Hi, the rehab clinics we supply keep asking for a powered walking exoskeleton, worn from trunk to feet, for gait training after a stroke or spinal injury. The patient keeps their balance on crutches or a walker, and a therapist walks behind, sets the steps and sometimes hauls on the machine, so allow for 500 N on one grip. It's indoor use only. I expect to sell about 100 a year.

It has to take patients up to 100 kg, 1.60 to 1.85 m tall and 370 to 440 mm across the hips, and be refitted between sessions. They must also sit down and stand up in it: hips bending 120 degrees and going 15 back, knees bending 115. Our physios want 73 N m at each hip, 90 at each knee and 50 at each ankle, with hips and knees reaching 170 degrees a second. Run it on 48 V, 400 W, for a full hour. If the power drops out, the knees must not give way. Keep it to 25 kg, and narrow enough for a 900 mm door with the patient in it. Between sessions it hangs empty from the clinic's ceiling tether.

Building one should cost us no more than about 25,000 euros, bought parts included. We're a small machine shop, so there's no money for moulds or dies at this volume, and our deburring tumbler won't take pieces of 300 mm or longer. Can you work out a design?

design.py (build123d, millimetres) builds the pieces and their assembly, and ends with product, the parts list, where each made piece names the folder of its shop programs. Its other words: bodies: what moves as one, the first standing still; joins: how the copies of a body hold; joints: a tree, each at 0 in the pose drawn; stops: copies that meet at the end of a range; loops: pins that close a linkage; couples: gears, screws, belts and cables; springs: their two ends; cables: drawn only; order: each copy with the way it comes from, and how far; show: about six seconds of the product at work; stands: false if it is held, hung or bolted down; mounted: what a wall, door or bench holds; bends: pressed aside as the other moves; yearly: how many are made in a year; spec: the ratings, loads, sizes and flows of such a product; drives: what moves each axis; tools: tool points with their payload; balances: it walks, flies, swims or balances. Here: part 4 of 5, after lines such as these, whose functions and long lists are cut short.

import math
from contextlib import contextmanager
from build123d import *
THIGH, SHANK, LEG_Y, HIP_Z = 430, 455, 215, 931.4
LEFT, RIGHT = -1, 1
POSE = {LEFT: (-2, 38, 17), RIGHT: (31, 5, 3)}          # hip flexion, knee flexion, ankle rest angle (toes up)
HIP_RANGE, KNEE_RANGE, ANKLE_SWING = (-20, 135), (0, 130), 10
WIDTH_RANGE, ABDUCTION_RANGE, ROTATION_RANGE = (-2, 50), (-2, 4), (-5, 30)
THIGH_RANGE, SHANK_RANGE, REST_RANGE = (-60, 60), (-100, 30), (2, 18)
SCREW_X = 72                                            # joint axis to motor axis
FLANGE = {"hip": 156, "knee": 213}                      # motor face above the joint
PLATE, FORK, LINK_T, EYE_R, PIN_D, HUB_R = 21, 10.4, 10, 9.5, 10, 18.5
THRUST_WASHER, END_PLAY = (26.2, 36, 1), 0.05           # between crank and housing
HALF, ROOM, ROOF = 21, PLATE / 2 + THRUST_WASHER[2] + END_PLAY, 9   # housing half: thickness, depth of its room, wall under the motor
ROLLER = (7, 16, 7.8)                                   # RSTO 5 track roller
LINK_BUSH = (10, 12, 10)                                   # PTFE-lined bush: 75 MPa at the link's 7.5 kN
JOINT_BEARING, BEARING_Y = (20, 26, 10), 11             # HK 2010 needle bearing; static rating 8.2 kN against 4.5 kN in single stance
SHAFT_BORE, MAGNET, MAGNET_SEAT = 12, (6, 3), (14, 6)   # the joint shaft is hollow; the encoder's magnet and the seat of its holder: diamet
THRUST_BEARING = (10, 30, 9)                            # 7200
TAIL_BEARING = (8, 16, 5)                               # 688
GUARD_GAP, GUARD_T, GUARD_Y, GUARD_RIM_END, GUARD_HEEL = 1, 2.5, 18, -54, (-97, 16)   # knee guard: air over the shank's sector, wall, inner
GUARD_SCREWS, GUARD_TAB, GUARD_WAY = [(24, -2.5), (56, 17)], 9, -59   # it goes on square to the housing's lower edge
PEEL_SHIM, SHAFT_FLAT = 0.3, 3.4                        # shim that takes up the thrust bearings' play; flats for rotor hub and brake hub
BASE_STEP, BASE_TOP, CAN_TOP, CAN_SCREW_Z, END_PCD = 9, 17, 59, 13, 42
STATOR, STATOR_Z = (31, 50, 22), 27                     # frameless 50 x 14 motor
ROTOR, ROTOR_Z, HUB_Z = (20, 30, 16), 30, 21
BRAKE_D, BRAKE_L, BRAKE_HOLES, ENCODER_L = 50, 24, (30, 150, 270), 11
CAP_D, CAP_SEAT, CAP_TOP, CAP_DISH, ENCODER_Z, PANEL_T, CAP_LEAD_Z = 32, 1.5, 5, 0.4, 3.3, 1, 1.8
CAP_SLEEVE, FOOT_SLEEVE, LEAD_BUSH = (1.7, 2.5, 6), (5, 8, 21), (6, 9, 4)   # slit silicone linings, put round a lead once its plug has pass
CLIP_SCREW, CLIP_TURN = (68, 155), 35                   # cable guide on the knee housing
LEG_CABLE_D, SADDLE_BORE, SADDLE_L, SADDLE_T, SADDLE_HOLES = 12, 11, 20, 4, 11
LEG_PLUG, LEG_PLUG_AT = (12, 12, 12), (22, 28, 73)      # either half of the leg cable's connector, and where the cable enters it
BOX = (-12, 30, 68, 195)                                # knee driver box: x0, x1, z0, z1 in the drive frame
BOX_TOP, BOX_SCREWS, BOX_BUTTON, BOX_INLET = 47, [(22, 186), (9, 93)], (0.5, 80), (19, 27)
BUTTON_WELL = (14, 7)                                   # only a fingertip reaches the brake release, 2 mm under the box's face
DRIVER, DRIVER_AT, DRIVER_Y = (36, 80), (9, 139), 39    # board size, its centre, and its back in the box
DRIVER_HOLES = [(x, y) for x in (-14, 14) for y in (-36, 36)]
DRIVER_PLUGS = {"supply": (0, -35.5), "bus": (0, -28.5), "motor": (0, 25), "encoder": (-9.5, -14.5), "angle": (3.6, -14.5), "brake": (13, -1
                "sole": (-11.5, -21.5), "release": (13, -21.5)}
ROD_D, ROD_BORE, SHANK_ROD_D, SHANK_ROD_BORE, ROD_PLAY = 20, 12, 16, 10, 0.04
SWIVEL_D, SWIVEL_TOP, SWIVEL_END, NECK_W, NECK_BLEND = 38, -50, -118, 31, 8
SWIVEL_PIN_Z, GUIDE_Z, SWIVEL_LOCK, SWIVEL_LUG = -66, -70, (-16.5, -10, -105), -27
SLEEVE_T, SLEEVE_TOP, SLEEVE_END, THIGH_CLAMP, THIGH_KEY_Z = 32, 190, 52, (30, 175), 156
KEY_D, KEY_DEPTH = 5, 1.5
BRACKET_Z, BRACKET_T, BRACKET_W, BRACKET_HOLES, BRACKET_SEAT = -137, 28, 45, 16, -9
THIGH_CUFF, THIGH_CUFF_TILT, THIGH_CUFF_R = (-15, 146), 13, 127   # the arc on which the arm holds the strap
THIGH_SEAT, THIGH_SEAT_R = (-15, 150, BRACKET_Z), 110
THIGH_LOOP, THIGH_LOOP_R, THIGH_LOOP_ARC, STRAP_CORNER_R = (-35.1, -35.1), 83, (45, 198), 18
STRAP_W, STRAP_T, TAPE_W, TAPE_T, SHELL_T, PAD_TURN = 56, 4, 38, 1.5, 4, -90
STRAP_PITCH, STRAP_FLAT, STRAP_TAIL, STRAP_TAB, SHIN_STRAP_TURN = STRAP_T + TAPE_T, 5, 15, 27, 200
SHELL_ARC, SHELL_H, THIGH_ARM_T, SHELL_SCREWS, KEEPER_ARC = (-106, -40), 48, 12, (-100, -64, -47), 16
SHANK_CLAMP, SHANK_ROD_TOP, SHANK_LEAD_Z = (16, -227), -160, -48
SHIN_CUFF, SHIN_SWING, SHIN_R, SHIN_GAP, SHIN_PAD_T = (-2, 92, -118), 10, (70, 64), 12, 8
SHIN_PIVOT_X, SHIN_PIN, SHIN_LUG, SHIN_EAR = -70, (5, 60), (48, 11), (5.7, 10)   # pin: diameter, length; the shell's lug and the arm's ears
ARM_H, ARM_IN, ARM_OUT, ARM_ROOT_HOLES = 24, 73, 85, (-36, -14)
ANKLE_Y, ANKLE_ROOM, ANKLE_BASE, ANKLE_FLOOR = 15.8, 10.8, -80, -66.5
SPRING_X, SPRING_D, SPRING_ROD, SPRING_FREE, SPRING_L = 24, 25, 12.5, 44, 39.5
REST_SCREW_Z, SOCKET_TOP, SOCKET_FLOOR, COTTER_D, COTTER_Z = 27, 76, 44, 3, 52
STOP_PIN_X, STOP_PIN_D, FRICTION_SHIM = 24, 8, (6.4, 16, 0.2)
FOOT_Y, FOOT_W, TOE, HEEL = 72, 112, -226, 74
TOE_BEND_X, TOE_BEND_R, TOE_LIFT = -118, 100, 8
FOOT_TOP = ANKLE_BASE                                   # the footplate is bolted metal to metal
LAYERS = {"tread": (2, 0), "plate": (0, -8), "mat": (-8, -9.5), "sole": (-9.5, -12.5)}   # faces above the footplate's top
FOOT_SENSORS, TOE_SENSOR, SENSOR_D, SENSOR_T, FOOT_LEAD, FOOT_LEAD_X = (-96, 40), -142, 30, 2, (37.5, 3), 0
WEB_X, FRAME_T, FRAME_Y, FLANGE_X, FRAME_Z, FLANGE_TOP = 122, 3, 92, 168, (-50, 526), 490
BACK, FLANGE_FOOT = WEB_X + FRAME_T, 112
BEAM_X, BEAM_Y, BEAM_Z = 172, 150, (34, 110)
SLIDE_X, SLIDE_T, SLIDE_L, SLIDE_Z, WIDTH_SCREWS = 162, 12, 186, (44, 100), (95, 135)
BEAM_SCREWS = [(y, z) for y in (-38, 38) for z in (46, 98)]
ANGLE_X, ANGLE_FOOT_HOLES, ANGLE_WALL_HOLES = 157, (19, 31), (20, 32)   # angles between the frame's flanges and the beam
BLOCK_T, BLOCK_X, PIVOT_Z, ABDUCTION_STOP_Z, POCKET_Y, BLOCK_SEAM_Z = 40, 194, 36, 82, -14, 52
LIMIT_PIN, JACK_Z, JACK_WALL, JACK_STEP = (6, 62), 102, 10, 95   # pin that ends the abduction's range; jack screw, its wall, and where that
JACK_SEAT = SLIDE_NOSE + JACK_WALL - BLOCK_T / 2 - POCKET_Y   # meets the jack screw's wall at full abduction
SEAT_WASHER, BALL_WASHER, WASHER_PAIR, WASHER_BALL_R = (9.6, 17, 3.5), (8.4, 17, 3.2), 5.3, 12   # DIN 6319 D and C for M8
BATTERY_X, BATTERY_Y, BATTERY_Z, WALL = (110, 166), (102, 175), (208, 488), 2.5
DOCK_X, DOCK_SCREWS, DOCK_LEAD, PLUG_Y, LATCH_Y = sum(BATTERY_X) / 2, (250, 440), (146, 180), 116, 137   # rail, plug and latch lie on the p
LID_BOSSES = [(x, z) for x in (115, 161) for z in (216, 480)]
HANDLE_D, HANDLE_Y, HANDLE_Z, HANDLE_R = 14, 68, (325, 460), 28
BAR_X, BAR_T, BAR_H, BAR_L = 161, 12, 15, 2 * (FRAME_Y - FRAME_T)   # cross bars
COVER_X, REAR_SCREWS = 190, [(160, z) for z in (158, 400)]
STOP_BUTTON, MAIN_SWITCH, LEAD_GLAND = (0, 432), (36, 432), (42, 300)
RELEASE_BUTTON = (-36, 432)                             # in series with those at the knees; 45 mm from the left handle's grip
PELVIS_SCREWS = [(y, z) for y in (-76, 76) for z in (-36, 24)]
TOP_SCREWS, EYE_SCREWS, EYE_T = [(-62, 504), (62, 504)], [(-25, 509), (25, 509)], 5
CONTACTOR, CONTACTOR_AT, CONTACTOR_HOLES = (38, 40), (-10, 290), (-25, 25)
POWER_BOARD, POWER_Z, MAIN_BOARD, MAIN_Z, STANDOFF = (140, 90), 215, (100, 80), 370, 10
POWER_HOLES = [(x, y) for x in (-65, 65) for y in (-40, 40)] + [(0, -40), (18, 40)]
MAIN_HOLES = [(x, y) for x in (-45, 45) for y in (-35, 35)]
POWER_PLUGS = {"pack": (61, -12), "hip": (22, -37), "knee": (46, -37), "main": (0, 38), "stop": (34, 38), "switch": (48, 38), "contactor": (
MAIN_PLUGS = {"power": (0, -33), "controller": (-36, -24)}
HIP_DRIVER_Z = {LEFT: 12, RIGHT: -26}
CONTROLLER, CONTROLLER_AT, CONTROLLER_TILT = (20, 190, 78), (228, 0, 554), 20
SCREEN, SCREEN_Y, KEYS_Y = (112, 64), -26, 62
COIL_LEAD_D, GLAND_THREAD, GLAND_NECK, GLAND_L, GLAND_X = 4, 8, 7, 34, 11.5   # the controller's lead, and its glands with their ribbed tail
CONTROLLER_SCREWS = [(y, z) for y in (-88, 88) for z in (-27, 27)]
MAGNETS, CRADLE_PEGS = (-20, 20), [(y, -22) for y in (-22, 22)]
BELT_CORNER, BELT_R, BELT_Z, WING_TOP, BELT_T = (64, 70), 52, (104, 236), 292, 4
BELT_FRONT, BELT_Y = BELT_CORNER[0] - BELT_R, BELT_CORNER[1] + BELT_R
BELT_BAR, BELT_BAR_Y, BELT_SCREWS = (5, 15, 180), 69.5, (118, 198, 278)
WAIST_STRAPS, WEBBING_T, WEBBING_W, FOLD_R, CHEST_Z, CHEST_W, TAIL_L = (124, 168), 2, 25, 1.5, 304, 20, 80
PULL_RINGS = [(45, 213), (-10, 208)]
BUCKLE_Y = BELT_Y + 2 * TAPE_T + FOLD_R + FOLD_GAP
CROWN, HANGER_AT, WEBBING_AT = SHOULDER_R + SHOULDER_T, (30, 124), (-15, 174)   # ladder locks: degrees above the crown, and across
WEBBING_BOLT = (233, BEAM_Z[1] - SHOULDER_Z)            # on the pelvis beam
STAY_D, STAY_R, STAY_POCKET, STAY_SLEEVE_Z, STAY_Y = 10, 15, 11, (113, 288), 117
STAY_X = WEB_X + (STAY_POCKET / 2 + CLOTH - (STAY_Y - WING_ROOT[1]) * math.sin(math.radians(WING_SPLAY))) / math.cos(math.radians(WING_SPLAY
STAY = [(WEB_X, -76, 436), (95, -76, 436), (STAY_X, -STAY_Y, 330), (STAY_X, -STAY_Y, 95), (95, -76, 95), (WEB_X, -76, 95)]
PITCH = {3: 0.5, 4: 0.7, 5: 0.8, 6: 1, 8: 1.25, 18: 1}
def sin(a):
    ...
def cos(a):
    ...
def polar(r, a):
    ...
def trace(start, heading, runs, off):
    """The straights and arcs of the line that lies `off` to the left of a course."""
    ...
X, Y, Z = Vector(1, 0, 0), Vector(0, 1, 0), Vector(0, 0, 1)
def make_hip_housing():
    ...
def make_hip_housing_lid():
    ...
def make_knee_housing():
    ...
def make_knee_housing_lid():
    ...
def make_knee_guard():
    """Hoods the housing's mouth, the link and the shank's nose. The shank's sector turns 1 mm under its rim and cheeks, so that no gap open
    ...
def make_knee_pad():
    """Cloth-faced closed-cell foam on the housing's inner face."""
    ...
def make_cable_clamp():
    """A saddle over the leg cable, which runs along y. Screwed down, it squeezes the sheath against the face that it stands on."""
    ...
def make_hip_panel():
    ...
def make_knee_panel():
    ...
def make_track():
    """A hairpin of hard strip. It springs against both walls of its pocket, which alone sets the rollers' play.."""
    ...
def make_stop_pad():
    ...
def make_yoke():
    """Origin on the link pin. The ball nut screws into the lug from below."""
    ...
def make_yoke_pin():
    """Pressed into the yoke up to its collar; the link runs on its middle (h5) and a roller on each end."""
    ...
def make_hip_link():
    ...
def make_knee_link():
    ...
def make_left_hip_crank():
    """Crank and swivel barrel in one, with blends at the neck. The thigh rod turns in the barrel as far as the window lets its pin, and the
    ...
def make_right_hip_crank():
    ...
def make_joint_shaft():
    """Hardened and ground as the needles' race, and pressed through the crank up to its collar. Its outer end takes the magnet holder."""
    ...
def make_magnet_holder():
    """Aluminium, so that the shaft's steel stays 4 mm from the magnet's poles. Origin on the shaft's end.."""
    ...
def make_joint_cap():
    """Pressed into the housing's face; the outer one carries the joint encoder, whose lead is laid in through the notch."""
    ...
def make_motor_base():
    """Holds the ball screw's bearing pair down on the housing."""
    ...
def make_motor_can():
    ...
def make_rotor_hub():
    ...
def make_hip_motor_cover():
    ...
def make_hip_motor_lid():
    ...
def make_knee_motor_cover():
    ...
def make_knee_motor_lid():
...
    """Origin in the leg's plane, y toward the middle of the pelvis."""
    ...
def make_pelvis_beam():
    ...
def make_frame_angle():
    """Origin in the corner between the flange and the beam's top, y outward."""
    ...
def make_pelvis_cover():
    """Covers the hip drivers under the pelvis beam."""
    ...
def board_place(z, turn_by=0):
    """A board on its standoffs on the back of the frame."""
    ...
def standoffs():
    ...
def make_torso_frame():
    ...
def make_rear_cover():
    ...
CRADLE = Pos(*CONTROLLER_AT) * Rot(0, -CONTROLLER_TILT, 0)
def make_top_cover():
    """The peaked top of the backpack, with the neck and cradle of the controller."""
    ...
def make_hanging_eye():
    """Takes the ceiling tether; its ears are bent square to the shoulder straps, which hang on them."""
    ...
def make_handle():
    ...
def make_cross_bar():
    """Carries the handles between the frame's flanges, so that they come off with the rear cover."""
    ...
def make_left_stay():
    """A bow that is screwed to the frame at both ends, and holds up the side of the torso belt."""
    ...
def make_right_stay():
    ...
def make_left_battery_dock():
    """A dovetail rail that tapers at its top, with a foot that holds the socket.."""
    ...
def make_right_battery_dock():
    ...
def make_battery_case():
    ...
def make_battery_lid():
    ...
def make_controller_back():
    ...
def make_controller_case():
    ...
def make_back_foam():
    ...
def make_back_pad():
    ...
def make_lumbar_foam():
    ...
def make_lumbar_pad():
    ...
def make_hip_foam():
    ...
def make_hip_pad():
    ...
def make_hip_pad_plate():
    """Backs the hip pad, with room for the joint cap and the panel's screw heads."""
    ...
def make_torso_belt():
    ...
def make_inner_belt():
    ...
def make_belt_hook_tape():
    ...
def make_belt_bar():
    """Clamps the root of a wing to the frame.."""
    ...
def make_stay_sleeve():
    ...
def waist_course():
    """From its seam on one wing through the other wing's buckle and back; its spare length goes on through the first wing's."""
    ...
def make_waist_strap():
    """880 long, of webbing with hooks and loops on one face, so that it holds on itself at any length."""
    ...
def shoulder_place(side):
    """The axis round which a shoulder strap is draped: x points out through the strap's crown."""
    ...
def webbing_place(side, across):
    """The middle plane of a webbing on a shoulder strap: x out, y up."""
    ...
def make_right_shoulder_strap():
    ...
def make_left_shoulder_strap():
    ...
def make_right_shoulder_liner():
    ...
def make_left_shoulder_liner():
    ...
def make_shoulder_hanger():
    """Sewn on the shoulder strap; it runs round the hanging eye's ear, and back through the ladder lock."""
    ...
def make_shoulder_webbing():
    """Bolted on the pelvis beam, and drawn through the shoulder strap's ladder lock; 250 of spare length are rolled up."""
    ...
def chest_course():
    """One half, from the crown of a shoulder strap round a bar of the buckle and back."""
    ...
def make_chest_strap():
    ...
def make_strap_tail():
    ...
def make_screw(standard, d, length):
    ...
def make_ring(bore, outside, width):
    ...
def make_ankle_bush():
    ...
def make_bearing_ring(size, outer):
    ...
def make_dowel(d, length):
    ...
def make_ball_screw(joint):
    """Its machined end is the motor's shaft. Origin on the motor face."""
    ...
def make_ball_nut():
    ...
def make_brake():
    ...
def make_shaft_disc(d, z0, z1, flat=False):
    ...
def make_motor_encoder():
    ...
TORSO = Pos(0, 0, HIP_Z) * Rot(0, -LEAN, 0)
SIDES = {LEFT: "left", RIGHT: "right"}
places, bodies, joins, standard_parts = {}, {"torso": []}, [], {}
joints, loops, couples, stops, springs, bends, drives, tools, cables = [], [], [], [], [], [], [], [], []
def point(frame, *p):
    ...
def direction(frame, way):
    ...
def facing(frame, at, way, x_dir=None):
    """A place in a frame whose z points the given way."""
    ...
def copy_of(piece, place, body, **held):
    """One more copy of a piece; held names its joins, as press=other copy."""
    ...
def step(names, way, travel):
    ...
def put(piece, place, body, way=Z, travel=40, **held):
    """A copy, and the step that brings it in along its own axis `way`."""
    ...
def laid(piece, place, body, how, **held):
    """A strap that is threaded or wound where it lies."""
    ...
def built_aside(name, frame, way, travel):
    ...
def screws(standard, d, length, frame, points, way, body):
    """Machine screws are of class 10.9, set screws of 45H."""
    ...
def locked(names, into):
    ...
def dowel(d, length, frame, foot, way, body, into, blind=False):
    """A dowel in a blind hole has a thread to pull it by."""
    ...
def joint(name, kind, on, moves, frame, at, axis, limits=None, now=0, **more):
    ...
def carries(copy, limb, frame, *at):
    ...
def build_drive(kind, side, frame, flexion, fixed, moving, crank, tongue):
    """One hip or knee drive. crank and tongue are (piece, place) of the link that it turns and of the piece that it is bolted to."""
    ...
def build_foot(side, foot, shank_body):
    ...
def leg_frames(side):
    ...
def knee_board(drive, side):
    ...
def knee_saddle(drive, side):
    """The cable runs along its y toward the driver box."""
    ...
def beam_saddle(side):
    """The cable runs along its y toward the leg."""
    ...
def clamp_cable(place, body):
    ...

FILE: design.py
def build_leg(side):
    hand, Hand, inward = SIDES[side], SIDES[side].capitalize(), -side
    block, thigh, sleeve, shank, foot, hip_drive, knee_drive = leg_frames(side)
    slide_b, hip_b, crank_b, rod_b, thigh_b, shank_b, shin_b = (f"{hand} {n}" for n in ("width slide", "hip unit", "hip crank", "thigh rod", "thigh", "shank", "shank rod"))

    slide = copy_of("Width slide", block * Pos(SLIDE_X + SLIDE_T / 2, 0, 0) * Rot(0, 0, 90 + 90 * side), slide_b)
    step([slide], direction(block, Y * side), 130)
    heads = [(SLIDE_X + SLIDE_T, side * y, sum(SLIDE_Z) / 2) for y in WIDTH_SCREWS]
    washers = [put("Washer", facing(TORSO, p, X), "torso") for p in heads]
    screws("ISO4762", 8, 25, TORSO, [(x + 1.6, y, z) for x, y, z in heads], X, "torso")
    joint(f"{hand} hip width", "slide", "torso", slide_b, block, (SLIDE_X, inward * 100, sum(SLIDE_Z) / 2), Y * side, WIDTH_RANGE, holds_by=[washers[0], slide])
    joint(f"{hand} abduction", "hinge", slide_b, hip_b, block, (SLIDE_X + SLIDE_T / 2, 0, PIVOT_Z), X * side, ABDUCTION_RANGE)
    abduction = joints[-1]

    with built_aside(f"{hand} hip drive", block, Y * side, 80):
        crank, pivot, panel = build_drive("hip", side, hip_drive, POSE[side][0], hip_b, crank_b, (f"{Hand} hip crank", thigh), (f"{Hand} hip block", block))
        face = HALF + PANEL_T
        plate = put("Hip pad plate", block * Pos(0, inward * face + 4 * (inward > 0), 0) * Plane.XZ.location, hip_b, Z * side, 20, glue=panel)
        seat = facing(block, (0, inward * (face + 4), 0), Y * inward, X)
        put("Hip pad", seat, hip_b, glue=put("Hip foam", seat, hip_b, glue=plate))   # hook and loop on the plate
    dowel(12, 40, block, (BLOCK_X - 40, 0, PIVOT_Z), X, hip_b, pivot, blind=True)
    limit = dowel(8, 40, block, (BLOCK_X - 40, inward * LIMIT_PIN[0], LIMIT_PIN[1]), X, hip_b, pivot, blind=True)
    stops.append({"joint": abduction["name"], "at": ABDUCTION_RANGE[0], "between": [limit, slide]})
    # The stop screw sets the angle on its spherical washers. The jack screw is drawn against it with 5 kN and locked by its nut: 330 N m of preload against 194 in stance.
    stop_b, seat = f"{hand} abduction stop", facing(block, (SLIDE_X + SLIDE_T / 2, side * (BLOCK_T / 2 - 1), ABDUCTION_STOP_Z), Y * side)
    for piece in ("Seat washer", "Ball washer"):
        put(piece, seat, stop_b, travel=15)
    screws("ISO7380", 8, 30, seat, [(0, 0, WASHER_PAIR)], Z, stop_b)
    joint(stop_b, "screw", slide_b, stop_b, seat, (0, 0, -18), Z, (0, 6120), pitch=PITCH[8], comes_out=True)
    jack_b, seat = f"{hand} abduction jack", facing(block, (SLIDE_X + SLIDE_T / 2, side * BLOCK_T / 2, JACK_Z), Y * side)
    jack = screws("ISO4026", 8, 25, seat, [(0, 0, 25 - BLOCK_T / 2 - JACK_SEAT)], Z, jack_b)
    put("Jam nut M8", seat, jack_b, travel=20)
    joint(jack_b, "screw", hip_b, jack_b, seat, (0, 0, -JACK_WALL / 2), Z, (0, 4680), pitch=PITCH[8], comes_out=True)
    abduction |= {"holds_by": [jack[0], slide], "after": {stop_b: 720, jack_b: 1440}}

    locked([put("Cable eye", facing(thigh, (-SWIVEL_D / 2, 0, GUIDE_Z), -X, Z), crank_b, travel=20)], crank)
    rod = put(f"{Hand} thigh rod", thigh, rod_b, -Z, 80)
    pin = Vector(polar(1, side * sum(ROTATION_RANGE) / 2))
    dowel(6, 26, thigh, pin * -8 + Z * SWIVEL_PIN_Z, pin, rod_b, rod, blind=True)
    # The lock screw draws the barrel's slit shut with 17 kN, which holds 100 N m at any angle against 67 N m from the cuff.
    lock_b, seat = f"{hand} rotation lock", facing(thigh, (SWIVEL_LOCK[0], inward * SWIVEL_LOCK[1], SWIVEL_LOCK[2]), Y * side)
    put("Rotation lock", seat, lock_b, travel=45)
    joint(lock_b, "screw", crank_b, lock_b, seat, (0, 0, -18), Z, (0, 5040), pitch=PITCH[8], comes_out=True)
    joint(f"{hand} thigh rotation", "hinge", crank_b, rod_b, thigh, (0, 0, SWIVEL_LOCK[2]), Z * inward, ROTATION_RANGE, holds_by=[crank, rod], after={lock_b: 180})
    cuff, flip = thigh * thigh_cuff(side), Rot(90 + 90 * side, 0, 0)
    seat, lap = thigh * Pos(THIGH_SEAT[0], inward * THIGH_SEAT[1], THIGH_SEAT[2]), cuff * flip * Pos(THIGH_LOOP) * Rot(0, 0, THIGH_LOOP_ARC[1])
    with built_aside(f"{hand} thigh brace", thigh, Y * inward, 12):
        shell = put(f"{Hand} thigh shell", seat, rod_b)
        strap = laid("Thigh strap", cuff * flip, rod_b, "threaded")
        put("Thigh hook tape", lap, rod_b, Z * side, 60, sew=strap)
        put("Thigh tape", lap, rod_b, -Y, 20, sew=strap)
        carries(strap, "thigh", cuff, 0, 0, 0)
        put(f"{Hand} thigh arm", cuff, rod_b, Y * side)
        for a in SHELL_SCREWS:
            way = Vector(polar(1, inward * a))
            screws("ISO10642", 4, 16, cuff, [way * (THIGH_CUFF_R - STRAP_T - SHELL_T)], -way, rod_b)
        put("Thigh liner", seat * Rot(0, 0, inward * sum(SHELL_ARC) / 2), rod_b, -X, 30, glue=shell)   # both pads hold by hook and loop
        put("Thigh pad", seat * Rot(0, 0, PAD_TURN * inward), rod_b, -X, 30, glue=shell)
    collar = thigh * Pos(0, 0, BRACKET_Z) * flip
    put("Thigh bracket", collar, rod_b, -Y, clamp=rod)
    screws("ISO4762", 6, 30, collar, [(x, BRACKET_SEAT, 0) for x in (-BRACKET_HOLES, BRACKET_HOLES)], -Y, rod_b)

    joint(f"{hand} thigh length", "slide", rod_b, thigh_b, sleeve, (0, 0, THIGH_KEY_Z), -Z, THIGH_RANGE)
    telescope = joints[-1]
    with built_aside(f"{hand} knee drive", sleeve, -Z, 160):
        calf, tube, _ = build_drive("knee", side, knee_drive, POSE[side][1], thigh_b, shank_b, ("Shank", shank), ("Thigh sleeve", sleeve))
        put("Knee guard", knee_drive, thigh_b, (cos(GUARD_WAY), 0, sin(GUARD_WAY)), 50)
        for s in (-1, 1):
            screws("ISO7380", 3, 8, knee_drive, [(x, s * (GUARD_Y + GUARD_T), z) for x, z in GUARD_SCREWS], Y * s, thigh_b)
        with built_aside(f"{hand} knee driver", knee_drive, Y * inward, 40):
            box = put(f"{Hand} driver box", knee_drive, thigh_b)
            board = knee_board(knee_drive, side)
            put("Driver board", board, thigh_b)
            screws("TAPPING", 2.9, 8, board, [(x, y, 1.6) for x, y in DRIVER_HOLES], Z, thigh_b)
            button = facing(knee_drive, (BOX_BUTTON[0], inward * (BOX_TOP - BUTTON_WELL[1]), BOX_BUTTON[1]), Y * inward)
            put("Brake release button", button, thigh_b)
            put("Switch nut M7", button * Pos(0, 0, -4), thigh_b, -Z)
            inlet = knee_drive * Pos(LEG_PLUG_AT[0], inward * LEG_PLUG_AT[1], LEG_PLUG_AT[2])
            step([copy_of("Leg cable socket", inlet * Pos(0, 0, LEG_PLUG[2]), thigh_b, glue=box), copy_of("Leg cable plug", inlet, thigh_b)], direction(inlet, Y * side), 30)
        screws("ISO4762", 3, 10, knee_drive, [(x, inward * (SLEEVE_T / 2 + 4), z) for x, z in BOX_SCREWS], Y * inward, thigh_b)
        clip = facing(knee_drive, (CLIP_SCREW[0], inward * (HALF + PANEL_T), CLIP_SCREW[1]), Y * inward, (-cos(CLIP_TURN), 0, -sin(CLIP_TURN)))
        put("Cable guide", clip, thigh_b)
        screws("ISO7380", 3, 8, clip, [(0, 0, 2)], Z, thigh_b)
        clamp_cable(knee_saddle(knee_drive, side), thigh_b)
    locked(screws("ISO4026", KEY_D, 8, sleeve, [(0, inward * (ROD_D / 2 - KEY_DEPTH + 8.1), THIGH_KEY_Z)], Y * inward, thigh_b), tube)
    screws("ISO4762", 8, 30, sleeve, [(THIGH_CLAMP[0], -SLEEVE_T / 2, THIGH_CLAMP[1])], -Y, thigh_b)
    telescope["holds_by"] = [tube, rod]

    nose, low, cuff_b = shank * shin_cuff(side), SHIN_R[1] - SHIN_R[0], f"{hand} shin cuff"
    cuff = nose * Pos(SHIN_PIVOT_X, 0, 0) * Rot(0, SHIN_SWING, 0) * Pos(-SHIN_PIVOT_X, 0, 0)
    with built_aside(f"{hand} shin support", nose, Y * inward, 40):
        shell = put("Shin shell", cuff, cuff_b)
        put("Shin pad", cuff * Pos(low, 0, 0) * Rot(0, 0, 180), cuff_b, -X, 30, glue=shell)   # hook and loop
        for level, x, s in (("Upper", 0, 1), ("Lower", low, -1)):
            loop = cuff * Pos(x, 0, s * (STRAP_W + SHIN_GAP) / 2) * flip * Rot(0, 0, SHIN_STRAP_TURN)
            strap = put(f"{level} shin strap", loop, cuff_b, Z * s * inward, 90, sew=shell)   # hook and loop on the shell
            put(f"{level} shin hook tape", loop, cuff_b, Z * s * inward, 60, sew=strap)
            put(f"{level} shin tape", loop * Pos(STRAP_CENTRE) * Rot(0, 0, 180), cuff_b, X, 20, sew=strap)
        arm = put("Shin arm", nose * flip, shank_b, -X, 80)
        dowel(*SHIN_PIN, nose, (SHIN_PIVOT_X, side * SHIN_PIN[1] / 2, 0), Y * inward, shank_b, arm)
        carries(arm, "shank", cuff, 0, 0, -STRAP_W)
    screws("ISO7380", 5, 30, nose, [(x, side * (SHIN_CUFF[1] + PLATE / 2), 0) for x in ARM_ROOT_HOLES], Y * side, shank_b)
    joint(cuff_b, "hinge", shank_b, cuff_b, nose, (SHIN_PIVOT_X, 0, 0), Y, (-SHIN_SWING, SHIN_SWING), SHIN_SWING, holds_by="load")
    stops.extend({"joint": cuff_b, "at": at, "between": [shell, arm]} for at in joints[-1]["range"])

    put("Lead bush", facing(shank, (SHANK_ROD_D / 2 + LEAD_BUSH[2], 0, SHANK_LEAD_Z), X), shank_b, travel=10, glue=calf)
    rod = put("Shank rod", shank, shin_b, -Z, 100)
    locked(screws("ISO4026", KEY_D, 10, shank, [(KEY_DEPTH - SHANK_ROD_D / 2 - 10.1, 0, SHANK_CLAMP[1])], -X, shank_b), calf)
    screws("ISO4762", 6, 20, shank, [(SHANK_CLAMP[0], -PLATE / 2, SHANK_CLAMP[1])], -Y, shank_b)
    joint(f"{hand} shank length", "slide", shank_b, shin_b, shank, (0, 0, SHANK_CLAMP[1]), -Z, SHANK_RANGE, holds_by=[calf, rod])

    with built_aside(f"{hand} ankle and foot", shank, -Z, 50):
        socket, lever, shim, pins = build_foot(side, foot, shin_b)
    joins.append([socket, rod, "glue"])   # retaining compound
    dowel(COTTER_D, 20, shank, (-SHANK_ROD_D / 2, inward * 10, COTTER_Z - SHANK), Y * side, shin_b, socket)
    joint(f"{hand} ankle rest angle", "hinge", shin_b, f"{hand} ankle lever", foot, (0, 0, 0), Y, REST_RANGE, POSE[side][2], holds_by=[shim, lever])
    joint(f"{hand} ankle", "hinge", f"{hand} ankle lever", f"{hand} foot", foot, (0, 0, 0), Y, (-ANKLE_SWING, ANKLE_SWING))
    stops.extend({"joint": f"{hand} ankle", "at": s * ANKLE_SWING, "between": [lever, pin]} for s, pin in zip((-1, 1), pins))


def fit_gland(place):
    put("Cable gland", place, "torso")
    put("Gland nut", place * Pos(0, 0, -WALL - 3), "torso", -Z, 8)


def build_torso():
    body = "torso"
    from_front = lambda points: [(WEB_X, y, z) for y, z in points]
    frame = put("Torso frame", TORSO, body)
    step([copy_of("Standoff", facing(TORSO, p, X), body, press=frame) for p in from_front(standoffs())], direction(TORSO, -X), 20)
    step([copy_of("Clinch nut", facing(TORSO, (BACK, side * BELT_BAR_Y, z), X), body, press=frame) for side in SIDES for z in BELT_SCREWS], direction(TORSO, X), 20)
    for side, hand in SIDES.items():
        put(f"{hand.capitalize()} stay", TORSO, body, -X)
        screws("ISO7380", 5, 12, TORSO, [(BACK, -side * y, z) for _, y, z in (STAY[0], STAY[-1])], X, body)
    put("Pelvis beam", TORSO, body, X, 60)
    screws("ISO7380", 6, 16, TORSO, from_front(BEAM_SCREWS), -X, body)
    for side in SIDES:
        corner = TORSO * Pos(ANGLE_X, side * FRAME_Y, BEAM_Z[1]) * Rot(0, 0, 90 - 90 * side)
        put("Frame angle", corner, body, Y)
        screws("ISO7380", 6, 12, corner, [(0, -FRAME_T, z) for z in ANGLE_WALL_HOLES], -Y, body)
        screws("ISO4762", 6, 20, corner, [(0, y, 12) for y in ANGLE_FOOT_HOLES], Z, body)
        clamp_cable(beam_saddle(side), body)
    put("Hanging eye", TORSO, body, X)
    screws("ISO7380", 6, 16, TORSO, from_front(EYE_SCREWS), -X, body)
    for y, z in EYE_SCREWS:
        put("Locknut M6", facing(TORSO, (BACK + EYE_T, y, z), X), body)
    for piece, place, holes in [("Power board", board_place(POWER_Z), POWER_HOLES), ("Main board", board_place(MAIN_Z), MAIN_HOLES),
                                *[("Driver board", board_place(z, -90 * side), DRIVER_HOLES) for side, z in HIP_DRIVER_Z.items()]]:
        put(piece, TORSO * place, body, Z, 60)
        screws("ISO7380", 3, 6, TORSO * place, [(x, y, 1.6) for x, y in holes], Z, body)
    for side, hand in SIDES.items():
        put("Frame grommet", facing(TORSO, (DOCK_LEAD[0], side * FRAME_Y, DOCK_LEAD[1]), Y * side), body, travel=15, snap=frame)
        dock = put(f"{hand.capitalize()} battery dock", TORSO, body, Y * side)
        screws("ISO7380", 4, 14, TORSO, [(DOCK_X, side * (FRAME_Y + 4), z) for z in DOCK_SCREWS], Y * side, body)
        for z in DOCK_SCREWS:
            put("Locknut M4", facing(TORSO, (DOCK_X, side * (FRAME_Y - FRAME_T), z), Y * -side), body, travel=10)
        put("Battery socket", TORSO * Pos(DOCK_X, side * PLUG_Y, BATTERY_Z[0] - 12) * Rot(0, 0, 90 + 90 * side), body, travel=20, glue=dock)
    put("Contactor", CONTACTOR_PLACE, body, travel=60)
    screws("ISO7380", 4, 14, CONTACTOR_PLACE, [(x, 0, -FRAME_T) for x in CONTACTOR_HOLES], -Z, body)
    for x in CONTACTOR_HOLES:
        put("Locknut M4", CONTACTOR_PLACE * Pos(x, 0, 3), body)
    with built_aside("rear cover", TORSO, X, 50):
        put("Rear cover", TORSO, body)
        for piece, p in (("Stop button", STOP_BUTTON), ("Main switch", MAIN_SWITCH)):
            put(piece, facing(TORSO, (COVER_X, *p), X), body)
            put("Switch nut M16", facing(TORSO, (COVER_X - WALL, *p), -X), body)
        put("Brake release button", facing(TORSO, (COVER_X, *RELEASE_BUTTON), X), body)
        put("Switch nut M7", facing(TORSO, (COVER_X - WALL, *RELEASE_BUTTON), -X), body)
        fit_gland(facing(TORSO, (COVER_X, *LEAD_GLAND), X, Z))
        for side in SIDES:
            put("Handle", TORSO * Pos(0, side * HANDLE_Y, 0), body, X, 40)
        for z in HANDLE_Z:
            put("Cross bar", TORSO * Pos(BAR_X, 0, z), body, -X)
            screws("ISO7380", 6, 25, TORSO, [(BAR_X - BAR_T / 2, side * HANDLE_Y, z) for side in SIDES], -X, body)
    for side in SIDES:
        screws("TAPPING", 4.2, 13, TORSO, [(x, side * FRAME_Y, z) for x, z in REAR_SCREWS], Y * side, body)
        screws("ISO7380", 5, 12, TORSO, [(BAR_X, side * FRAME_Y, z) for z in HANDLE_Z], Y * side, body)
    put("Pelvis cover", TORSO, body, X, 70)
    hood = put("Top cover", TORSO, body, X, 70)
    screws("TAPPING", 4.2, 13, TORSO, from_front(PELVIS_SCREWS + TOP_SCREWS), -X, body)
    keepers = [put("Cradle magnet", facing(CRADLE_PLACE, (-3, y, 0), X), body, glue=hood) for y in MAGNETS]
    with built_aside("controller", CRADLE_PLACE, X, 40):   # lifts off its magnets; counted with the torso
        case = put("Controller case", CRADLE_PLACE, body)
        fit_gland(facing(CRADLE_PLACE, (GLAND_X, CONTROLLER[1] / 2, 0), Y, Z))
        put("Touchscreen", CRADLE_PLACE, body, -X, glue=case)
        put("Keypad", CRADLE_PLACE, body, -X, glue=case)
        back = put("Controller back", CRADLE_PLACE, body, -X)
        screws("TAPPING", 2.9, 9.5, CRADLE_PLACE, [(2.6, y, z) for y, z in CONTROLLER_SCREWS], -X, body)
        for y, keeper in zip(MAGNETS, keepers):
            put("Cradle magnet", facing(CRADLE_PLACE, (3, y, 0), -X), body, glue=back, magnet=keeper)
    return frame


def build_battery(side):
    body, z0, pack = "torso", BATTERY_Z[0], TORSO * Pos(DOCK_X, 0, 0) * Rot(0, 0, 90 + 90 * side) * Pos(-DOCK_X, 0, 0)
    latch = facing(pack, (DOCK_X, -LATCH_Y, z0), -Z)
    with built_aside(f"{SIDES[side]} battery", TORSO, Z, 300):   # lifts off its dock once the thumb screw is out; counted with the torso
        case = put("Battery case", pack, body)
        put("Insert", latch, body, press=case)   # knurled and set hot
        put("Battery plug", pack * Pos(DOCK_X, -PLUG_Y, z0), body, -Z, glue=case)
        put("Cell pack", pack * Pos(DOCK_X, -BATTERY_Y[0] - 34, z0 + 26), body, Y, 80, glue=case)
        put("Battery lid", pack, body, Y)
        screws("TAPPING", 2.9, 9.5, pack, [(x, 2.5 - BATTERY_Y[0], z) for x, z in LID_BOSSES], Y, body)
    put("Battery screw", latch * Pos(0, 0, 6), body, travel=20)


def build_harness(frame):
    """The trunk's 900 N pass from belt and shoulder straps straight into frame, beam and hanging eye; the cushions only pad."""
    body, wings = "torso", {}
    for side, piece in ((LEFT, "Torso belt"), (RIGHT, "Inner belt")):
        wings[side] = laid(piece, TORSO, body, "wound")
        put("Belt bar", TORSO * Pos(WEB_X - BELT_T - BELT_BAR[0] / 2, side * BELT_BAR_Y, BELT_SCREWS[1]), body, Y * -side, 20)
        screws("ISO7380", 5, 16, TORSO, [(WEB_X - BELT_T - BELT_BAR[0], side * BELT_BAR_Y, z) for z in BELT_SCREWS], -X, body)
        sleeve = laid("Stay sleeve", TORSO * Pos(STAY_X, side * STAY_Y, 0), body, "wound", sew=wings[side])
        for z in WAIST_STRAPS:
            put("Belt buckle", facing(TORSO, (BELT_CORNER[0] + 4, side * BUCKLE_Y, z), Y * side, Z * side), body, travel=15, sew=sleeve)
    put("Belt hook tape", TORSO, body, -Z, 140, sew=wings[LEFT])
    seat = facing(TORSO, (WEB_X, 0, 0), -X, -Y)
    for name, way, travel in (("Back", Y, 440), ("Lumbar", Z, 40)):
        with built_aside(f"{name.lower()} cushion", seat, way, travel):
            put(f"{name} pad", seat, body, glue=put(f"{name} foam", seat, body, glue=frame))   # hook and loop on the frame
    for z in WAIST_STRAPS:
        strap = laid("Waist strap", TORSO * Pos(0, 0, z) * Rot(180, 0, 0), body, "threaded", sew=wings[LEFT])
        end = trace(*waist_course(), 0)[-1][2]
        put("Pull ring", facing(TORSO, (end.X - 3, -end.Y - 22, z), -X, Y), body, travel=15, sew=strap)
    for y, z in PULL_RINGS:
        put("Pull ring", facing(TORSO, (BELT_FRONT - 22, y, z), Y, X), body, -X, 20, sew=wings[LEFT])
    buckle = {LEFT: copy_of("Chest buckle", CHEST_PLACE, body), RIGHT: copy_of("Chest buckle plug", CHEST_PLACE, body)}
    step(list(buckle.values()), direction(CHEST_PLACE, Z), 40)
    for side, hand in SIDES.items():
        drape, upper, lower = (TORSO * place for place in (shoulder_place(side), webbing_place(side, HANGER_AT[1]), webbing_place(side, WEBBING_AT[1])))
        with built_aside(f"{hand} shoulder strap", drape, X, 40):
            strap = put(f"{hand.capitalize()} shoulder strap", drape, body, X, sew=put(f"{hand.capitalize()} shoulder liner", drape, body))
            for place, at in ((upper, HANGER_AT), (lower, WEBBING_AT)):
                put("Ladder lock", facing(place * Rot(0, 0, at[0]), (CROWN, 0, 0), X, Z), body, travel=15, sew=strap)
        laid("Shoulder hanger", upper, body, "threaded", sew=strap)
        laid("Shoulder webbing", lower, body, "threaded")   # both are held at their length by their ladder locks
        bolt = facing(lower, (*WEBBING_BOLT, 0), Y)
        put("Large washer", bolt * Pos(0, 0, TAPE_T), body, travel=20)
        screws("ISO7380", 5, 16, bolt, [(0, 0, TAPE_T + 1.2)], Z, body)
        put("Locknut M5", facing(bolt, (0, 0, -4), -Z), body, travel=15)
        chest = laid("Chest strap", TORSO * Pos(0, 0, CHEST_Z) * Rot(90 - 90 * side, 0, 0), body, "threaded", sew=strap, tie=buckle[side])
    put("Strap tail", CHEST_PLACE * Pos(82, -6, FOLD_R + TAPE_T) * Rot(0, 0, 180) * Rot(-25, 0, 0), body, sew=chest)


CRADLE_PLACE = TORSO * CRADLE
CONTACTOR_PLACE = facing(TORSO, (BACK, *CONTACTOR_AT), X, Y)
CHEST_PLACE = facing(TORSO, (trace(*chest_course(), 0)[-1][2].X + FOLD_R, 0, CHEST_Z), -X, Y)
build_harness(build_torso())
for s in SIDES:
    build_battery(s)
for s in SIDES:
    build_leg(s)


# ================================================================ cables
def cable(d, *runs, finish="black rubber"):
    """runs: (body, frame, points); a point may carry its heading."""
    cables.append({"d": d, "finish": finish, "through": [[body, point(frame, *p[:3]), *[direction(frame, way) for way in p[3:]]] for body, frame, points in runs for p in points]})


def plug(at, hand=1, height=7):
    """The end of a lead in an upright socket of a board."""
    return [(hand * at[0], at[1], height)]


MOTOR_PLUG = [(0, DRIVER[1] / 2 - 1, 4, -Y)]


def motor_leads(kind, s):
    """(diameter, points) of the leads that leave a motor through its cover's window, in the motor's frame; they turn toward s * y."""
    top = CAN_TOP + BRAKE_L * (kind == "knee")
    leads = [(4, [(-24, 0, STATOR_Z - 3, -X), (-34, 0, STATOR_Z - 7)]),
             (2.5, [(-15, s * 2, top + 6, -X), (-29.6, s * 2, top - 8, -Z), (-29.6, s * 2.5, 40, -Z), (-38, s * 3, 26)])]
    return leads + [(2, [(-25, -s * 2, CAN_TOP + 12), (-29.4, -s * 2.5, CAN_TOP - 4, -Z), (-29.4, -s * 2.5, 40, -Z), (-38, -s * 3, 26)])] * (kind == "knee")

def wire_leg(s):
    hand = SIDES[s]
    _, thigh, _, shank, foot, hip_drive, knee_drive = leg_frames(s)
    hip_b, thigh_b, o, cap = f"{hand} hip unit", f"{hand} thigh", -s, HALF + CAP_LEAD_Z
    clip = (CLIP_SCREW[0] - 13 * cos(CLIP_TURN), o * (HALF + PANEL_T + 7.8), CLIP_SCREW[1] - 13 * sin(CLIP_TURN), (sin(CLIP_TURN), 0, -cos(CLIP_TURN)))
    power, hip_card, knee_card = TORSO * board_place(POWER_Z), TORSO * board_place(HIP_DRIVER_Z[s], -90 * s), knee_board(knee_drive, s)
    motor_plugs = [MOTOR_PLUG, plug(DRIVER_PLUGS["encoder"]), plug(DRIVER_PLUGS["brake"])]
    # The leg cable is clamped in the pelvis beam and under the driver box. Between these it slides in its eye and its guide; its loop at the knee is the slack for width and length
    gripped, (u, v, w) = [(0, y, SADDLE_BORE / 2, Y) for y in (-SADDLE_L / 2, SADDLE_L / 2)], LEG_PLUG_AT
    cable(LEG_CABLE_D, ("torso", power, plug(POWER_PLUGS["knee"], s, 10)), ("torso", TORSO, [(164, s * 54, 152, -Z), (137, s * 66, 107), (141, s * 77, 72)]), ("torso", beam_saddle(s), gripped),
          ("torso", TORSO, [(135, s * 158, 58)]), (hip_b, TORSO, [(98, s * 184, 58, -X), (58, s * 184, 57)]), (f"{hand} hip crank", thigh, [(-40, -s * 8, 2), (-45, 0, GUIDE_Z, -Z)]),
          (thigh_b, knee_drive, [(26, o * 22, 250), (38, o * 31, 196), clip, (96, o * 33, 106), (126, o * 35, 58), (86, o * 35, 8), (42, o * 31, 17)]),
          (thigh_b, knee_saddle(knee_drive, s), gripped), (thigh_b, knee_drive, [(BOX_INLET[0], o * BOX_INLET[1], w, Z)]))
    for d, name, x in ((4, "supply", u - 3), (3, "bus", u + 2)):
        cable(d, (thigh_b, knee_drive, [(x, o * (v - 2), w + 2 * LEG_PLUG[2], Z)]), (thigh_b, knee_card, plug(DRIVER_PLUGS[name])))

    z = HIP_DRIVER_Z[s]
    for k, (d, points) in enumerate(motor_leads("hip", -s)):
        cable(d, (hip_b, hip_drive * Pos(SCREW_X, 0, FLANGE["hip"]), points + [(-52, -s * 20, 12 + 5 * k), (-38, -s * 42, -8 + 5 * k)]),
              ("torso", TORSO, [(78, s * 166, 92 + 5 * k), (120, s * 166, 86 + 5 * k), (144, s * 140, 84 + 5 * k), (146, s * 95, 82 + 5 * k), (144, s * (62 - 5 * k), 62), (141, s * (61 - 5 * k), 36),
                                (138 + 12 * k, s * (54 - 12 * k), z + 6)]), ("torso", hip_card, motor_plugs[k]))
    cable(1.6, (hip_b, hip_drive, [(0, s * cap, 9, Z), (0, s * cap, 22, Z), (10, s * 10, 48), (24, -s * 18, 68), (44, -s * 27, 86)]),
          ("torso", TORSO, [(68, s * 180, 104), (98, s * 178, 108), (120, s * 174, 76), (144, s * 140, 78), (134, s * 100, 74), (131, s * 86, 54), (141, s * 78, 36), (150, s * 44, z - 6)]), ("torso", hip_card, plug(DRIVER_PLUGS["angle"])))
    cable(6, ("torso", power, plug(POWER_PLUGS["hip"], s, 10)), ("torso", TORSO, [(156, s * 32, 156, -Z), (131, s * 56, 108), (130, s * 66, 60), (131, s * 70, 34), (156, s * 52, z + 4), (162, 0, z)]),
          ("torso", hip_card, plug(DRIVER_PLUGS["supply"], height=10)))

    for k, (d, points) in enumerate(motor_leads("knee", o)):
        x, y = DRIVER_AT[0] + (0, -3, 3)[k], o * (23, 28, 28)[k]
        cable(d, (thigh_b, knee_drive * Pos(SCREW_X, 0, FLANGE["knee"]), points), (thigh_b, knee_drive, [(x + 8, y / 2, 224 + 5 * bool(k)), (x, y, BOX[3], -Z)] + [(x, o * 21, 165)] * bool(k)),
              (thigh_b, knee_card, motor_plugs[k]))
    cable(1.6, (thigh_b, knee_drive, [(0, o * cap, 9, Z), (0, o * cap, 22, Z), (4, o * 26, BOX[2], Z), (-4, o * 22, 90)]), (thigh_b, knee_card, plug(DRIVER_PLUGS["angle"])))
    cable(1.6, (thigh_b, knee_drive, [(BOX_BUTTON[0], o * (BOX_TOP - BUTTON_WELL[1] - 14), BOX_BUTTON[1], Y * s), (-6, o * 21, 90), (-2, o * 22, 104)]), (thigh_b, knee_card, plug(DRIVER_PLUGS["release"])))
    for e in (-1, 1):   # supply pair and signal pair of the sole; they are coiled in the rod, to follow its length
        coil = [(*polar(3 * e, 90 * k), 95 - SHANK + 6 * k) for k in range(33)]
        cable(1.6, (f"{hand} foot", foot, [(46 + e, o * 7.5, -20, Z), (39 + e, o * 7.5, e - 4), (31.5 + e, o * 7, 8), (27 + e, o * 3, 24)]),
              (f"{hand} shank rod", shank * Pos(0, 0, -SHANK), [(14, e, 34), (4, e, 37.5), (0, e, 44, Z), (e, 0, SOCKET_TOP, Z)]), (f"{hand} shank rod", shank, coil),
              (f"{hand} shank", shank, [(e, 0, SHANK_ROD_TOP + 5, Z), (e, 0, SHANK_LEAD_Z - 10, Z), (10, e, SHANK_LEAD_Z, X), (24, e, SHANK_LEAD_Z, X), (35 + e, s * 18, SHANK_LEAD_Z + 10)]),
              (thigh_b, knee_drive, [(e - 24, o * 27, 12), (e - 3, o * 24, 42), (6 + e, o * 23, BOX[2], Z), (e - 3, o * 19, 90), (e, o * 20, 104)]), (thigh_b, knee_card, plug(DRIVER_PLUGS["sole"])))
    mat, (u, v) = FOOT_TOP + sum(LAYERS["mat"]) / 2, FOOT_LEAD
    for x, way in zip(FOOT_SENSORS, ([(FOOT_SENSORS[0] + 15, o * FOOT_Y, mat, X), (FOOT_LEAD_X - 4, o * FOOT_Y, mat, X), (FOOT_LEAD_X + 3, o * (FOOT_Y - 8), mat)], [(FOOT_LEAD[0], o * (FOOT_Y - 15), mat, Y * s)])):
        cable(1, (f"{hand} foot", foot, way + [(u, o * (v + 3), mat, Y * s), (u, o * v, mat + 3, Z), (u + 1, o * v, ANKLE_FLOOR, Z), (46, o * 7, -50, Z)]))
    cable(1, (f"{hand} foot", foot, [(TOE_SENSOR + 0.5, o * FOOT_Y, mat + 2.3), (TOE_BEND_X, o * FOOT_Y, mat, X), (FOOT_SENSORS[0] - 15, o * FOOT_Y, mat, X)]))

    z0, (x, z) = BATTERY_Z[0], DOCK_LEAD
    cable(5, ("torso", TORSO, [(DOCK_X, s * PLUG_Y, z0 + 26), (DOCK_X, s * PLUG_Y, z0 + 12)]))
    cable(5, ("torso", TORSO, [(DOCK_X + 4, s * PLUG_Y, z0 - 12, -Z), (x, s * (PLUG_Y - 17), z, Y * o), (x, s * 86, z, Y * o), (162, s * 70, 190)]),
          ("torso", power, plug(POWER_PLUGS["pack"], s, 14)))


def wire_torso():
    power, main = TORSO * board_place(POWER_Z), TORSO * board_place(MAIN_Z)
    cable(5, ("torso", power, plug(POWER_PLUGS["main"])), ("torso", TORSO, [(148, 20, 292, Z)]), ("torso", main, plug(MAIN_PLUGS["power"])))
    (x, y), top = POWER_PLUGS["contactor"], CONTACTOR[1] + 4
    for s in (-1, 1):
        cable(4.5, ("torso", power, [(x, y + 3.6 * s, 14, Z), (x + 4 + 6 * s, y + 12, 36)]), ("torso", CONTACTOR_PLACE, [(9 * s, -24, top + 2, Y), (9 * s, 0, top + 2, Y)]))
    cable(2.5, ("torso", power, plug(POWER_PLUGS["coil"]) + [(-9, 36, 20)]), ("torso", CONTACTOR_PLACE, [(0, -CONTACTOR[0] / 2, 28, Y)]))
    for k, ((y, z), name) in enumerate(((STOP_BUTTON, "stop"), (MAIN_SWITCH, "switch"))):
        cable(3, ("torso", TORSO, [(COVER_X - 26, y, z, -X), (150, y + 10, z - 18), (148, 40 + 10 * k, 350, -Z), (148, 40 + 10 * k, 310, -Z)]), ("torso", power, plug(POWER_PLUGS[name])))
    cable(1.6, ("torso", TORSO, [(COVER_X - 14, *RELEASE_BUTTON, -X), (150, -46, 414), (148, -50, 350, -Z), (148, -50, 310, -Z)]), ("torso", power, plug(POWER_PLUGS["release"])))
    cable(1.5, ("torso", CRADLE_PLACE, [(14, KEYS_Y - 10, 6, -X), (8, KEYS_Y - 26, 6, -Y), (11, SCREEN_Y + SCREEN[0] / 2 - 8, 6, X)]))
    (y, z), end = LEAD_GLAND, CONTROLLER[1] / 2
    coil = [(224 + 12 * cos(60 * k), 108 - 12 * sin(60 * k), 345 + 1.2 * k) for k in range(109)]
    cable(COIL_LEAD_D, ("torso", main, plug(MAIN_PLUGS["controller"])),
          ("torso", TORSO, [(149, -24, 332), (151, 8, 317), (160, y - 6, z + 3), (COVER_X - GLAND_NECK - 2, y, z, X), (COVER_X + GLAND_L, y, z, X), (242, 72, 302), (226, 112, 324), *coil, (234, 138, 520)]),
          ("torso", CRADLE_PLACE, [(GLAND_X, end + GLAND_L + 15, -18, Z), (GLAND_X, end + GLAND_L, 0, -Y), (GLAND_X, end - GLAND_NECK - 2, 0, -Y), (GLAND_X, SCREEN_Y + SCREEN[0] / 2 + 1, -4, -Y)]))


wire_torso()
for s in SIDES:
    wire_leg(s)

if __name__ == "__main__":
    def at_places(piece, shape):
        return [place * shape for place in places[piece]]

    assembly = Compound(children=[
        *at_places("Hip housing", make_hip_housing()),  # Hip housing
        *at_places("Hip housing lid", make_hip_housing_lid()),  # Hip housing lid
        *at_places("Knee housing", make_knee_housing()),  # Knee housing
        *at_places("Knee housing lid", make_knee_housing_lid()),  # Knee housing lid
        *at_places("Yoke", make_yoke()),  # Yoke
        *at_places("Left hip crank", make_left_hip_crank()),  # Left hip crank
        *at_places("Right hip crank", make_right_hip_crank()),  # Right hip crank
        *at_places("Thigh sleeve", make_thigh_sleeve()),  # Thigh sleeve
        *at_places("Shank", make_shank()),  # Shank
        *at_places("Ankle socket", make_ankle_socket()),  # Ankle socket
        *at_places("Width slide", make_width_slide()),  # Width slide
        *at_places("Frame angle", make_frame_angle()),  # Frame angle
        *at_places("Rotor hub", make_rotor_hub()),  # Rotor hub
        *at_places("Left thigh rod", make_left_thigh_rod()),  # Left thigh rod
        *at_places("Right thigh rod", make_right_thigh_rod()),  # Right thigh rod
        *at_places("Left hip block", make_left_hip_block()),  # Left hip block
        *at_places("Right hip block", make_right_hip_block()),  # Right hip block
        *at_places("Joint cap", make_joint_cap()),  # Joint cap
        *at_places("Magnet holder", make_magnet_holder()),  # Magnet holder
        *at_places("Motor base", make_motor_base()),  # Motor base
        *at_places("Motor can", make_motor_can()),  # Motor can
        *at_places("Thigh bracket", make_thigh_bracket()),  # Thigh bracket
        *at_places("Left thigh arm", make_left_thigh_arm()),  # Left thigh arm
        *at_places("Right thigh arm", make_right_thigh_arm()),  # Right thigh arm
        *at_places("Shin arm", make_shin_arm()),  # Shin arm
        *at_places("Pelvis beam", make_pelvis_beam()),  # Pelvis beam
        *at_places("Cross bar", make_cross_bar()),  # Cross bar
        *at_places("Belt bar", make_belt_bar()),  # Belt bar
        *at_places("Left ankle housing", make_left_ankle_housing()),  # Left ankle housing
        *at_places("Right ankle housing", make_right_ankle_housing()),  # Right ankle housing
        *at_places("Left ankle lid", make_left_ankle_lid()),  # Left ankle lid
        *at_places("Right ankle lid", make_right_ankle_lid()),  # Right ankle lid
        *at_places("Left footplate", make_left_footplate()),  # Left footplate
        *at_places("Right footplate", make_right_footplate()),  # Right footplate
        *at_places("Handle", make_handle()),  # Handle
        *at_places("Left stay", make_left_stay()),  # Left stay
        *at_places("Right stay", make_right_stay()),  # Right stay
        *at_places("Torso frame", make_torso_frame()),  # Torso frame
        *at_places("Heel plate", make_heel_plate()),  # Heel plate
        *at_places("Joint shaft", make_joint_shaft()),  # Joint shaft
        *at_places("Spring seat", make_spring_seat()),  # Spring seat
        *at_places("Hanging eye", make_hanging_eye()),  # Hanging eye
        *at_places("Hip link", make_hip_link()),  # Hip link
        *at_places("Knee link", make_knee_link()),  # Knee link
        *at_places("Shank rod", make_shank_rod()),  # Shank rod
        *at_places("Ankle lever", make_ankle_lever()),  # Ankle lever
        *at_places("Yoke pin", make_yoke_pin()),  # Yoke pin
        *at_places("Track", make_track()),  # Track
        *at_places("Hip motor cover", make_hip_motor_cover()),  # Hip motor cover
        *at_places("Hip motor lid", make_hip_motor_lid()),  # Hip motor lid
        *at_places("Knee motor cover", make_knee_motor_cover()),  # Knee motor cover
        *at_places("Knee motor lid", make_knee_motor_lid()),  # Knee motor lid
        *at_places("Knee guard", make_knee_guard()),  # Knee guard
        *at_places("Cable clamp", make_cable_clamp()),  # Cable clamp
        *at_places("Shin shell", make_shin_shell()),  # Shin shell
        *at_places("Pelvis cover", make_pelvis_cover()),  # Pelvis cover
        *at_places("Rear cover", make_rear_cover()),  # Rear cover
        *at_places("Top cover", make_top_cover()),  # Top cover
        *at_places("Controller case", make_controller_case()),  # Controller case
        *at_places("Controller back", make_controller_back()),  # Controller back
        *at_places("Left driver box", make_left_driver_box()),  # Left driver box
        *at_places("Right driver box", make_right_driver_box()),  # Right driver box
        *at_places("Left thigh shell", make_left_thigh_shell()),  # Left thigh shell
        *at_places("Right thigh shell", make_right_thigh_shell()),  # Right thigh shell
        *at_places("Left battery dock", make_left_battery_dock()),  # Left battery dock
        *at_places("Right battery dock", make_right_battery_dock()),  # Right battery dock
        *at_places("Battery case", make_battery_case()),  # Battery case
        *at_places("Battery lid", make_battery_lid()),  # Battery lid
        *at_places("Hip panel", make_hip_panel()),  # Hip panel
        *at_places("Knee panel", make_knee_panel()),  # Knee panel
        *at_places("Hip pad plate", make_hip_pad_plate()),  # Hip pad plate
        *at_places("Stop pad", make_stop_pad()),  # Stop pad
        *at_places("Load puck", make_load_puck()),  # Load puck
        *at_places("Left sole", make_left_sole()),  # Left sole
        *at_places("Right sole", make_right_sole()),  # Right sole
        *at_places("Left sensor mat", make_left_sensor_mat()),  # Left sensor mat
        *at_places("Right sensor mat", make_right_sensor_mat()),  # Right sensor mat
        *at_places("Left tread", make_left_tread()),  # Left tread
        *at_places("Right tread", make_right_tread()),  # Right tread
        *at_places("Back foam", make_back_foam()),  # Back foam
        *at_places("Lumbar foam", make_lumbar_foam()),  # Lumbar foam
        *at_places("Hip foam", make_hip_foam()),  # Hip foam
        *at_places("Knee pad", make_knee_pad()),  # Knee pad
        *at_places("Back pad", make_back_pad()),  # Back pad
        *at_places("Lumbar pad", make_lumbar_pad()),  # Lumbar pad
        *at_places("Hip pad", make_hip_pad()),  # Hip pad
        *at_places("Thigh pad", make_thigh_pad()),  # Thigh pad
        *at_places("Thigh liner", make_thigh_liner()),  # Thigh liner
        *at_places("Shin pad", make_shin_pad()),  # Shin pad
        *at_places("Thigh strap", make_thigh_strap()),  # Thigh strap
        *at_places("Upper shin strap", make_upper_shin_strap()),  # Upper shin strap
        *at_places("Lower shin strap", make_lower_shin_strap()),  # Lower shin strap
        *at_places("Binding", make_binding()),  # Binding
        *at_places("Binding flap", make_binding_flap()),  # Binding flap
        *at_places("Torso belt", make_torso_belt()),  # Torso belt
        *at_places("Inner belt", make_inner_belt()),  # Inner belt
        *at_places("Left shoulder strap", make_left_shoulder_strap()),  # Left shoulder strap
        *at_places("Right shoulder strap", make_right_shoulder_strap()),  # Right shoulder strap
        *at_places("Thigh tape", make_thigh_tape()),  # Thigh tape
        *at_places("Upper shin tape", make_upper_shin_tape()),  # Upper shin tape
        *at_places("Lower shin tape", make_lower_shin_tape()),  # Lower shin tape
        *at_places("Thigh hook tape", make_thigh_hook_tape()),  # Thigh hook tape
        *at_places("Upper shin hook tape", make_upper_shin_hook_tape()),  # Upper shin hook tape
        *at_places("Lower shin hook tape", make_lower_shin_hook_tape()),  # Lower shin hook tape
        *at_places("Belt hook tape", make_belt_hook_tape()),  # Belt hook tape
        *at_places("Waist strap", make_waist_strap()),  # Waist strap
        *at_places("Chest strap", make_chest_strap()),  # Chest strap
        *at_places("Strap tail", make_strap_tail()),  # Strap tail
        *at_places("Stay sleeve", make_stay_sleeve()),  # Stay sleeve
        *at_places("Shoulder hanger", make_shoulder_hanger()),  # Shoulder hanger
        *at_places("Shoulder webbing", make_shoulder_webbing()),  # Shoulder webbing
        *at_places("Left shoulder liner", make_left_shoulder_liner()),  # Left shoulder liner
        *at_places("Right shoulder liner", make_right_shoulder_liner()),  # Right shoulder liner
        *at_places("Driver board", make_driver_board()),  # Driver board
        *at_places("Power board", make_power_board()),  # Power board
        *at_places("Main board", make_main_board()),  # Main board
        *at_places("Button screw M6x16", make_screw("ISO7380", 6, 16)),  # Button screw M6x16
        *at_places("Button screw M6x12", make_screw("ISO7380", 6, 12)),  # Button screw M6x12
        *at_places("Cap screw M6x20", make_screw("ISO4762", 6, 20)),  # Cap screw M6x20
        *at_places("Button screw M3x6", make_screw("ISO7380", 3, 6)),  # Button screw M3x6
        *at_places("Button screw M4x14", make_screw("ISO7380", 4, 14)),  # Button screw M4x14
        *at_places("Button screw M6x25", make_screw("ISO7380", 6, 25)),  # Button screw M6x25
        *at_places("Tapping screw 4.2x13", make_screw("TAPPING", 4.2, 13)),  # Tapping screw 4.2x13
        *at_places("Button screw M5x12", make_screw("ISO7380", 5, 12)),  # Button screw M5x12
        *at_places("Tapping screw 2.9x9.5", make_screw("TAPPING", 2.9, 9.5)),  # Tapping screw 2.9x9.5
        *at_places("Cap screw M8x25", make_screw("ISO4762", 8, 25)),  # Cap screw M8x25
        *at_places("Dowel 4x12", make_dowel(4, 12)),  # Dowel 4x12
        *at_places("Cap screw M5x35", make_screw("ISO4762", 5, 35)),  # Cap screw M5x35
        *at_places("Cap screw M4x20", make_screw("ISO4762", 4, 20)),  # Cap screw M4x20
        *at_places("Set screw M4x8", make_screw("ISO4026", 4, 8)),  # Set screw M4x8
        *at_places("Button screw M3x8", make_screw("ISO7380", 3, 8)),  # Button screw M3x8
        *at_places("Dowel 12x40", make_dowel(12, 40)),  # Dowel 12x40
        *at_places("Set screw M8x20", make_screw("ISO4026", 8, 20)),  # Set screw M8x20
        *at_places("Set screw M8x25", make_screw("ISO4026", 8, 25)),  # Set screw M8x25
        *at_places("Button screw M6x20", make_screw("ISO7380", 6, 20)),  # Button screw M6x20
        *at_places("Cap screw M3x25", make_screw("ISO4762", 3, 25)),  # Cap screw M3x25
        *at_places("Tapping screw 2.9x8", make_screw("TAPPING", 2.9, 8)),  # Tapping screw 2.9x8
        *at_places("Cap screw M3x10", make_screw("ISO4762", 3, 10)),  # Cap screw M3x10
        *at_places("Set screw M5x8", make_screw("ISO4026", 5, 8)),  # Set screw M5x8
        *at_places("Cap screw M8x30", make_screw("ISO4762", 8, 30)),  # Cap screw M8x30
        *at_places("Button screw M5x30", make_screw("ISO7380", 5, 30)),  # Button screw M5x30
        *at_places("Set screw M5x10", make_screw("ISO4026", 5, 10)),  # Set screw M5x10
        *at_places("Countersunk screw M4x12", make_screw("ISO10642", 4, 12)),  # Countersunk screw M4x12
        *at_places("Countersunk screw M4x8", make_screw("ISO10642", 4, 8)),  # Countersunk screw M4x8
        *at_places("Countersunk screw M5x20", make_screw("ISO10642", 5, 20)),  # Countersunk screw M5x20
        *at_places("Button screw M5x16", make_screw("ISO7380", 5, 16)),  # Button screw M5x16
        *at_places("Dowel 3x20", make_dowel(3, 20)),  # Dowel 3x20
        *at_places("Dowel 8x30", make_dowel(8, 30)),  # Dowel 8x30
        *at_places("Dowel 8x40", make_dowel(8, 40)),  # Dowel 8x40
        *at_places("Cap screw M6x30", make_screw("ISO4762", 6, 30)),  # Cap screw M6x30
        *at_places("Countersunk screw M4x16", make_screw("ISO10642", 4, 16)),  # Countersunk screw M4x16
        *at_places("Dowel 6x26", make_dowel(6, 26)),  # Dowel 6x26
        *at_places("Dowel 5x60", make_dowel(*SHIN_PIN)),  # Dowel 5x60
        *at_places("Button screw M8x30", make_screw("ISO7380", 8, 30)),  # Button screw M8x30
        *at_places("Hip ball screw", make_ball_screw("hip")),  # Hip ball screw
        *at_places("Knee ball screw", make_ball_screw("knee")),  # Knee ball screw
        *at_places("Ball nut", make_ball_nut()),  # Ball nut
        *at_places("Motor stator", make_ring(*STATOR)),  # Motor stator
        *at_places("Motor rotor", make_ring(*ROTOR)),  # Motor rotor
        *at_places("Knee brake", make_brake()),  # Knee brake
        *at_places("Brake disc", make_shaft_disc(35, 4, 7, flat=True)),  # Brake disc
        *at_places("Motor encoder", make_motor_encoder()),  # Motor encoder
        *at_places("Encoder disc", make_shaft_disc(23, 5, 5.6)),  # Encoder disc
        *at_places("Joint encoder", make_ring(0, 20, 3)),  # Joint encoder
        *at_places("Encoder magnet", make_ring(0, *MAGNET)),  # Encoder magnet
        *at_places("Joint bearing", make_ring(JOINT_BEARING[0] + 0.04, *JOINT_BEARING[1:])),  # Joint bearing
        *at_places("Thrust washer", make_ring(*THRUST_WASHER)),  # Thrust washer
        *at_places("Tail bearing inner", make_bearing_ring(TAIL_BEARING, False)),  # Tail bearing inner
        *at_places("Tail bearing outer", make_bearing_ring(TAIL_BEARING, True)),  # Tail bearing outer
        *at_places("Thrust bearing inner", make_bearing_ring(THRUST_BEARING, False)),  # Thrust bearing inner
        *at_places("Thrust bearing outer", make_bearing_ring(THRUST_BEARING, True)),  # Thrust bearing outer
        *at_places("Link bush", make_ring(LINK_BUSH[0] + 0.04, LINK_BUSH[1] + 0.04, LINK_BUSH[2])),  # Link bush
        *at_places("Crank pin", make_dowel(PIN_D, 20)),  # Crank pin
        *at_places("Track roller", make_ring(ROLLER[0] + 0.03, *ROLLER[1:])),  # Track roller
        *at_places("Peel shim", make_ring(25, 29.8, PEEL_SHIM)),  # Peel shim
        *at_places("Friction shim", make_ring(*FRICTION_SHIM)),  # Friction shim
        *at_places("Ankle bush", make_ankle_bush()),  # Ankle bush
        *at_places("Ankle spring", make_ring(SPRING_ROD + 0.1, SPRING_D - 0.4, SPRING_L)),  # Ankle spring
